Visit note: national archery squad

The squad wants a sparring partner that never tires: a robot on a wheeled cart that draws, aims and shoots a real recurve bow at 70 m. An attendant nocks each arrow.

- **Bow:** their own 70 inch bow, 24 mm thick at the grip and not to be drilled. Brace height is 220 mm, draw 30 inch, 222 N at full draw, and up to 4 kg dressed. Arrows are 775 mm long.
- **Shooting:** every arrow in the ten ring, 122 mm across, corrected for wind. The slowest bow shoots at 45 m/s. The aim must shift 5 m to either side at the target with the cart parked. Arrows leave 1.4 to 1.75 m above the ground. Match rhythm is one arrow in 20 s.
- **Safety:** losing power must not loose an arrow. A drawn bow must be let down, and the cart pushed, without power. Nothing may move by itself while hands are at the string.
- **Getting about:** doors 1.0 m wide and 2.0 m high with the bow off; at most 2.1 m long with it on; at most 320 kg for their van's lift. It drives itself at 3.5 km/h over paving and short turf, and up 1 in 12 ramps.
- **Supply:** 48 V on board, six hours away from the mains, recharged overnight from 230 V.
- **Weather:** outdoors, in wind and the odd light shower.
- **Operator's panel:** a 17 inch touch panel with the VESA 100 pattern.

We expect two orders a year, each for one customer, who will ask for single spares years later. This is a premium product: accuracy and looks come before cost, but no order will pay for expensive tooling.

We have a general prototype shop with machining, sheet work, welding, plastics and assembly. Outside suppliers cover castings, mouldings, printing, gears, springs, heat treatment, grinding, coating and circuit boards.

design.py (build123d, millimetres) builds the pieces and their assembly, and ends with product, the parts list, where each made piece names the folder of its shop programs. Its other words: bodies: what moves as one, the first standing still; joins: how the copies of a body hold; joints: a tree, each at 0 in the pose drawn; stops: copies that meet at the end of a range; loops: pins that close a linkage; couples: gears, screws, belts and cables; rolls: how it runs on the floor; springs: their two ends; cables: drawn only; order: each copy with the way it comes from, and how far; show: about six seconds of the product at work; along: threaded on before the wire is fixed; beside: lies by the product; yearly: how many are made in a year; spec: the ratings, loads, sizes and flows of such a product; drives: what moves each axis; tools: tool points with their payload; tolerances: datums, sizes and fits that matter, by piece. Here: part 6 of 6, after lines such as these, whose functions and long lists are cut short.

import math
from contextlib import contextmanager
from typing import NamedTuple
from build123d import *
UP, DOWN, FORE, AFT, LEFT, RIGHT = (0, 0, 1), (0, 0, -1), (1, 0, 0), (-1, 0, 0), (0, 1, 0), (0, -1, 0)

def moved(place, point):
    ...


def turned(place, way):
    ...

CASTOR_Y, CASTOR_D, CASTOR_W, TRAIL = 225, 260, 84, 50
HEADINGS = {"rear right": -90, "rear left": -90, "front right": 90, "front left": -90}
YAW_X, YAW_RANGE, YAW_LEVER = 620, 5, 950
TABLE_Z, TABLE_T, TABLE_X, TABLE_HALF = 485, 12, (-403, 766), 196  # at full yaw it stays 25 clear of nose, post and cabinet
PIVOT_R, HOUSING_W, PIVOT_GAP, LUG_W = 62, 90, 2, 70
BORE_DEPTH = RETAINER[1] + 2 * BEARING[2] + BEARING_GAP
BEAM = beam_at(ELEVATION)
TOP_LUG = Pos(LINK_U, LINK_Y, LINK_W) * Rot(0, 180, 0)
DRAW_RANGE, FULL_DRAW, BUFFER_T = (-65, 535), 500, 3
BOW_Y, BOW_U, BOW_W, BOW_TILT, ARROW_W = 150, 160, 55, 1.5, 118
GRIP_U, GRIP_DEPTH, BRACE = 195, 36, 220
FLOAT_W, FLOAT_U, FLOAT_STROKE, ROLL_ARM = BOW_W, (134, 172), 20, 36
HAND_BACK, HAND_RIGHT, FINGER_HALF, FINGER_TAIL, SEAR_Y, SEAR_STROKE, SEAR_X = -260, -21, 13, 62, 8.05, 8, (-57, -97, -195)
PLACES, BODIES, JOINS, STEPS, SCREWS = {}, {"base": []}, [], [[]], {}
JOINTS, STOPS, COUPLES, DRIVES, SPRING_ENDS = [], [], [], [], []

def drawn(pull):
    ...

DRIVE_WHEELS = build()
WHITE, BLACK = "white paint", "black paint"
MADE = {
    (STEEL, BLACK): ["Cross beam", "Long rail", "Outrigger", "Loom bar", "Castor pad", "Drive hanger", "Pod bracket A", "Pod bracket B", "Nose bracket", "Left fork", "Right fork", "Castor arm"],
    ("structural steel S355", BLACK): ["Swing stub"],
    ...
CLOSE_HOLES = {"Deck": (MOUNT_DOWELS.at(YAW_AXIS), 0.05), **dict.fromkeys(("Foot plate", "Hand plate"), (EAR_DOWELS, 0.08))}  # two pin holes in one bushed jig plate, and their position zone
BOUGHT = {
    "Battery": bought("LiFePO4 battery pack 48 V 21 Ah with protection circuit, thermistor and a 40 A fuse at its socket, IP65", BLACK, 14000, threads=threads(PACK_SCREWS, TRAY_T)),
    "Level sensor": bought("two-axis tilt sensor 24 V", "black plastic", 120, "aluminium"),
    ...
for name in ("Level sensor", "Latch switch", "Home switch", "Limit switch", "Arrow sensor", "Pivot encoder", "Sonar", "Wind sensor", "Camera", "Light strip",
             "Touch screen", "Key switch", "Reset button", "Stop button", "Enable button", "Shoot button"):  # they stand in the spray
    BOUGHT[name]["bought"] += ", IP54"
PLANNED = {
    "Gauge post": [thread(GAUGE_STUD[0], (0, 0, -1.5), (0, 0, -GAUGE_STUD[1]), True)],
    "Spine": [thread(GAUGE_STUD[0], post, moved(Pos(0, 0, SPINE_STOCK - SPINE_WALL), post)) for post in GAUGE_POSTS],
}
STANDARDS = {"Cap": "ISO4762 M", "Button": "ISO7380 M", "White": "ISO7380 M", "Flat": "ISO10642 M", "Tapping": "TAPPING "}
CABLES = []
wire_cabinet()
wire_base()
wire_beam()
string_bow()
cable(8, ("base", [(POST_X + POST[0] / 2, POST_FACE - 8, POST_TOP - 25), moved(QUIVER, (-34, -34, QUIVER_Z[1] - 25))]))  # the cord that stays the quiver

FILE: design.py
product = {
    "name": "Archery training robot",
    "yearly": 2,
    "pieces": {
        **{name: {"folder": name.lower().replace(" ", "_"), "material": material, "finish": finish, **({"threads": PLANNED[name]} if name in PLANNED else {})} for (material, finish), names in MADE.items() for name in names},
        **BOUGHT,
        **{name: {"bought": f"{STANDARDS[kind]}{d}x{length}", **({"finish": WHITE} if kind in ("White", "Tapping") else {})} for name, (kind, d, length) in SCREWS.items()},
    },
    "bodies": BODIES,
    "joins": JOINS,
    "joints": JOINTS,
    "stops": STOPS,
    "loops": [
        {"between": ["link", "beam"], "type": "ball", "at": moved(BEAM * TOP_LUG, (0, (PIVOT_GAP - BORE_DEPTH) / 2, 0)), "axis": LEFT},
        {"between": ["table", "yaw slider"], "type": "slot", "at": (YAW_X - YAW_LEVER, 0, TABLE_Z + TABLE_T / 2), "axis": UP, "along": FORE},
    ],
    "couples": COUPLES,
    "springs": SPRING_ENDS,
    "drives": DRIVES,
    "tools": [{"on": "Cradle-1", "at": moved(BEAM, (GRIP_U, BOW_Y, BOW_W)), "payload_kg": 4}],
    "rolls": {"along": FORE, "wheels": DRIVE_WHEELS},
    "beside": ["Mains reel-1"],
    "tolerances": {piece: {"features": [{"at": p, "size": "H7", "position": zone} for p in pins.points]} for piece, (pins, zone) in CLOSE_HOLES.items()},
    "cables": CABLES,
    "order": STEPS[0],
    "show": [
        {"move": {f"{name} swivel": -heading for name, heading in HEADINGS.items()}, "seconds": 0.5},
        {"move": {"roll": 400, **{f"{name} wheel": round(math.degrees(400 / (CASTOR_D / 2))) for name in HEADINGS}}, "seconds": 1},
        {"move": {"yaw slider": 70, "link foot": 130}, "seconds": 1.1},
        *({"move": drawn(FULL_DRAW * k / 5), "seconds": 0.3, "steady": True} for k in range(1, 6)),
        {"move": {"yaw slider": 20, "link foot": 60}, "seconds": 0.6},
        {"move": {"sear": SEAR_STROKE}, "seconds": 0.1},
        {"move": {"finger": 90}, "seconds": 0.1},
        {"move": {"string": 0, "upper limb": 0, "lower limb": 0}, "seconds": 0.15},
        {"move": {"float.slide": FLOAT_STROKE}, "seconds": 0.15},
        {"move": {"float.slide": 0, "carriage": 0, "yaw slider": 0, "link foot": 0}, "seconds": 1.1},
        {"move": {"finger": 0}, "seconds": 0.2},
        {"move": {"sear": 0}, "seconds": 0.1},
    ],
    "spec": {
        "grams": 250000,
        "volts": 48,
        "mates": [["Console bracket-1", "VESA 100"]],
        "loads": [{"on": "Cradle-1", "newtons": 222, "way": turned(BEAM, AFT)}, {"on": "Finger-1", "newtons": 222, "way": turned(BEAM, FORE)}],  # a 50 lb bow at full draw
    },
}
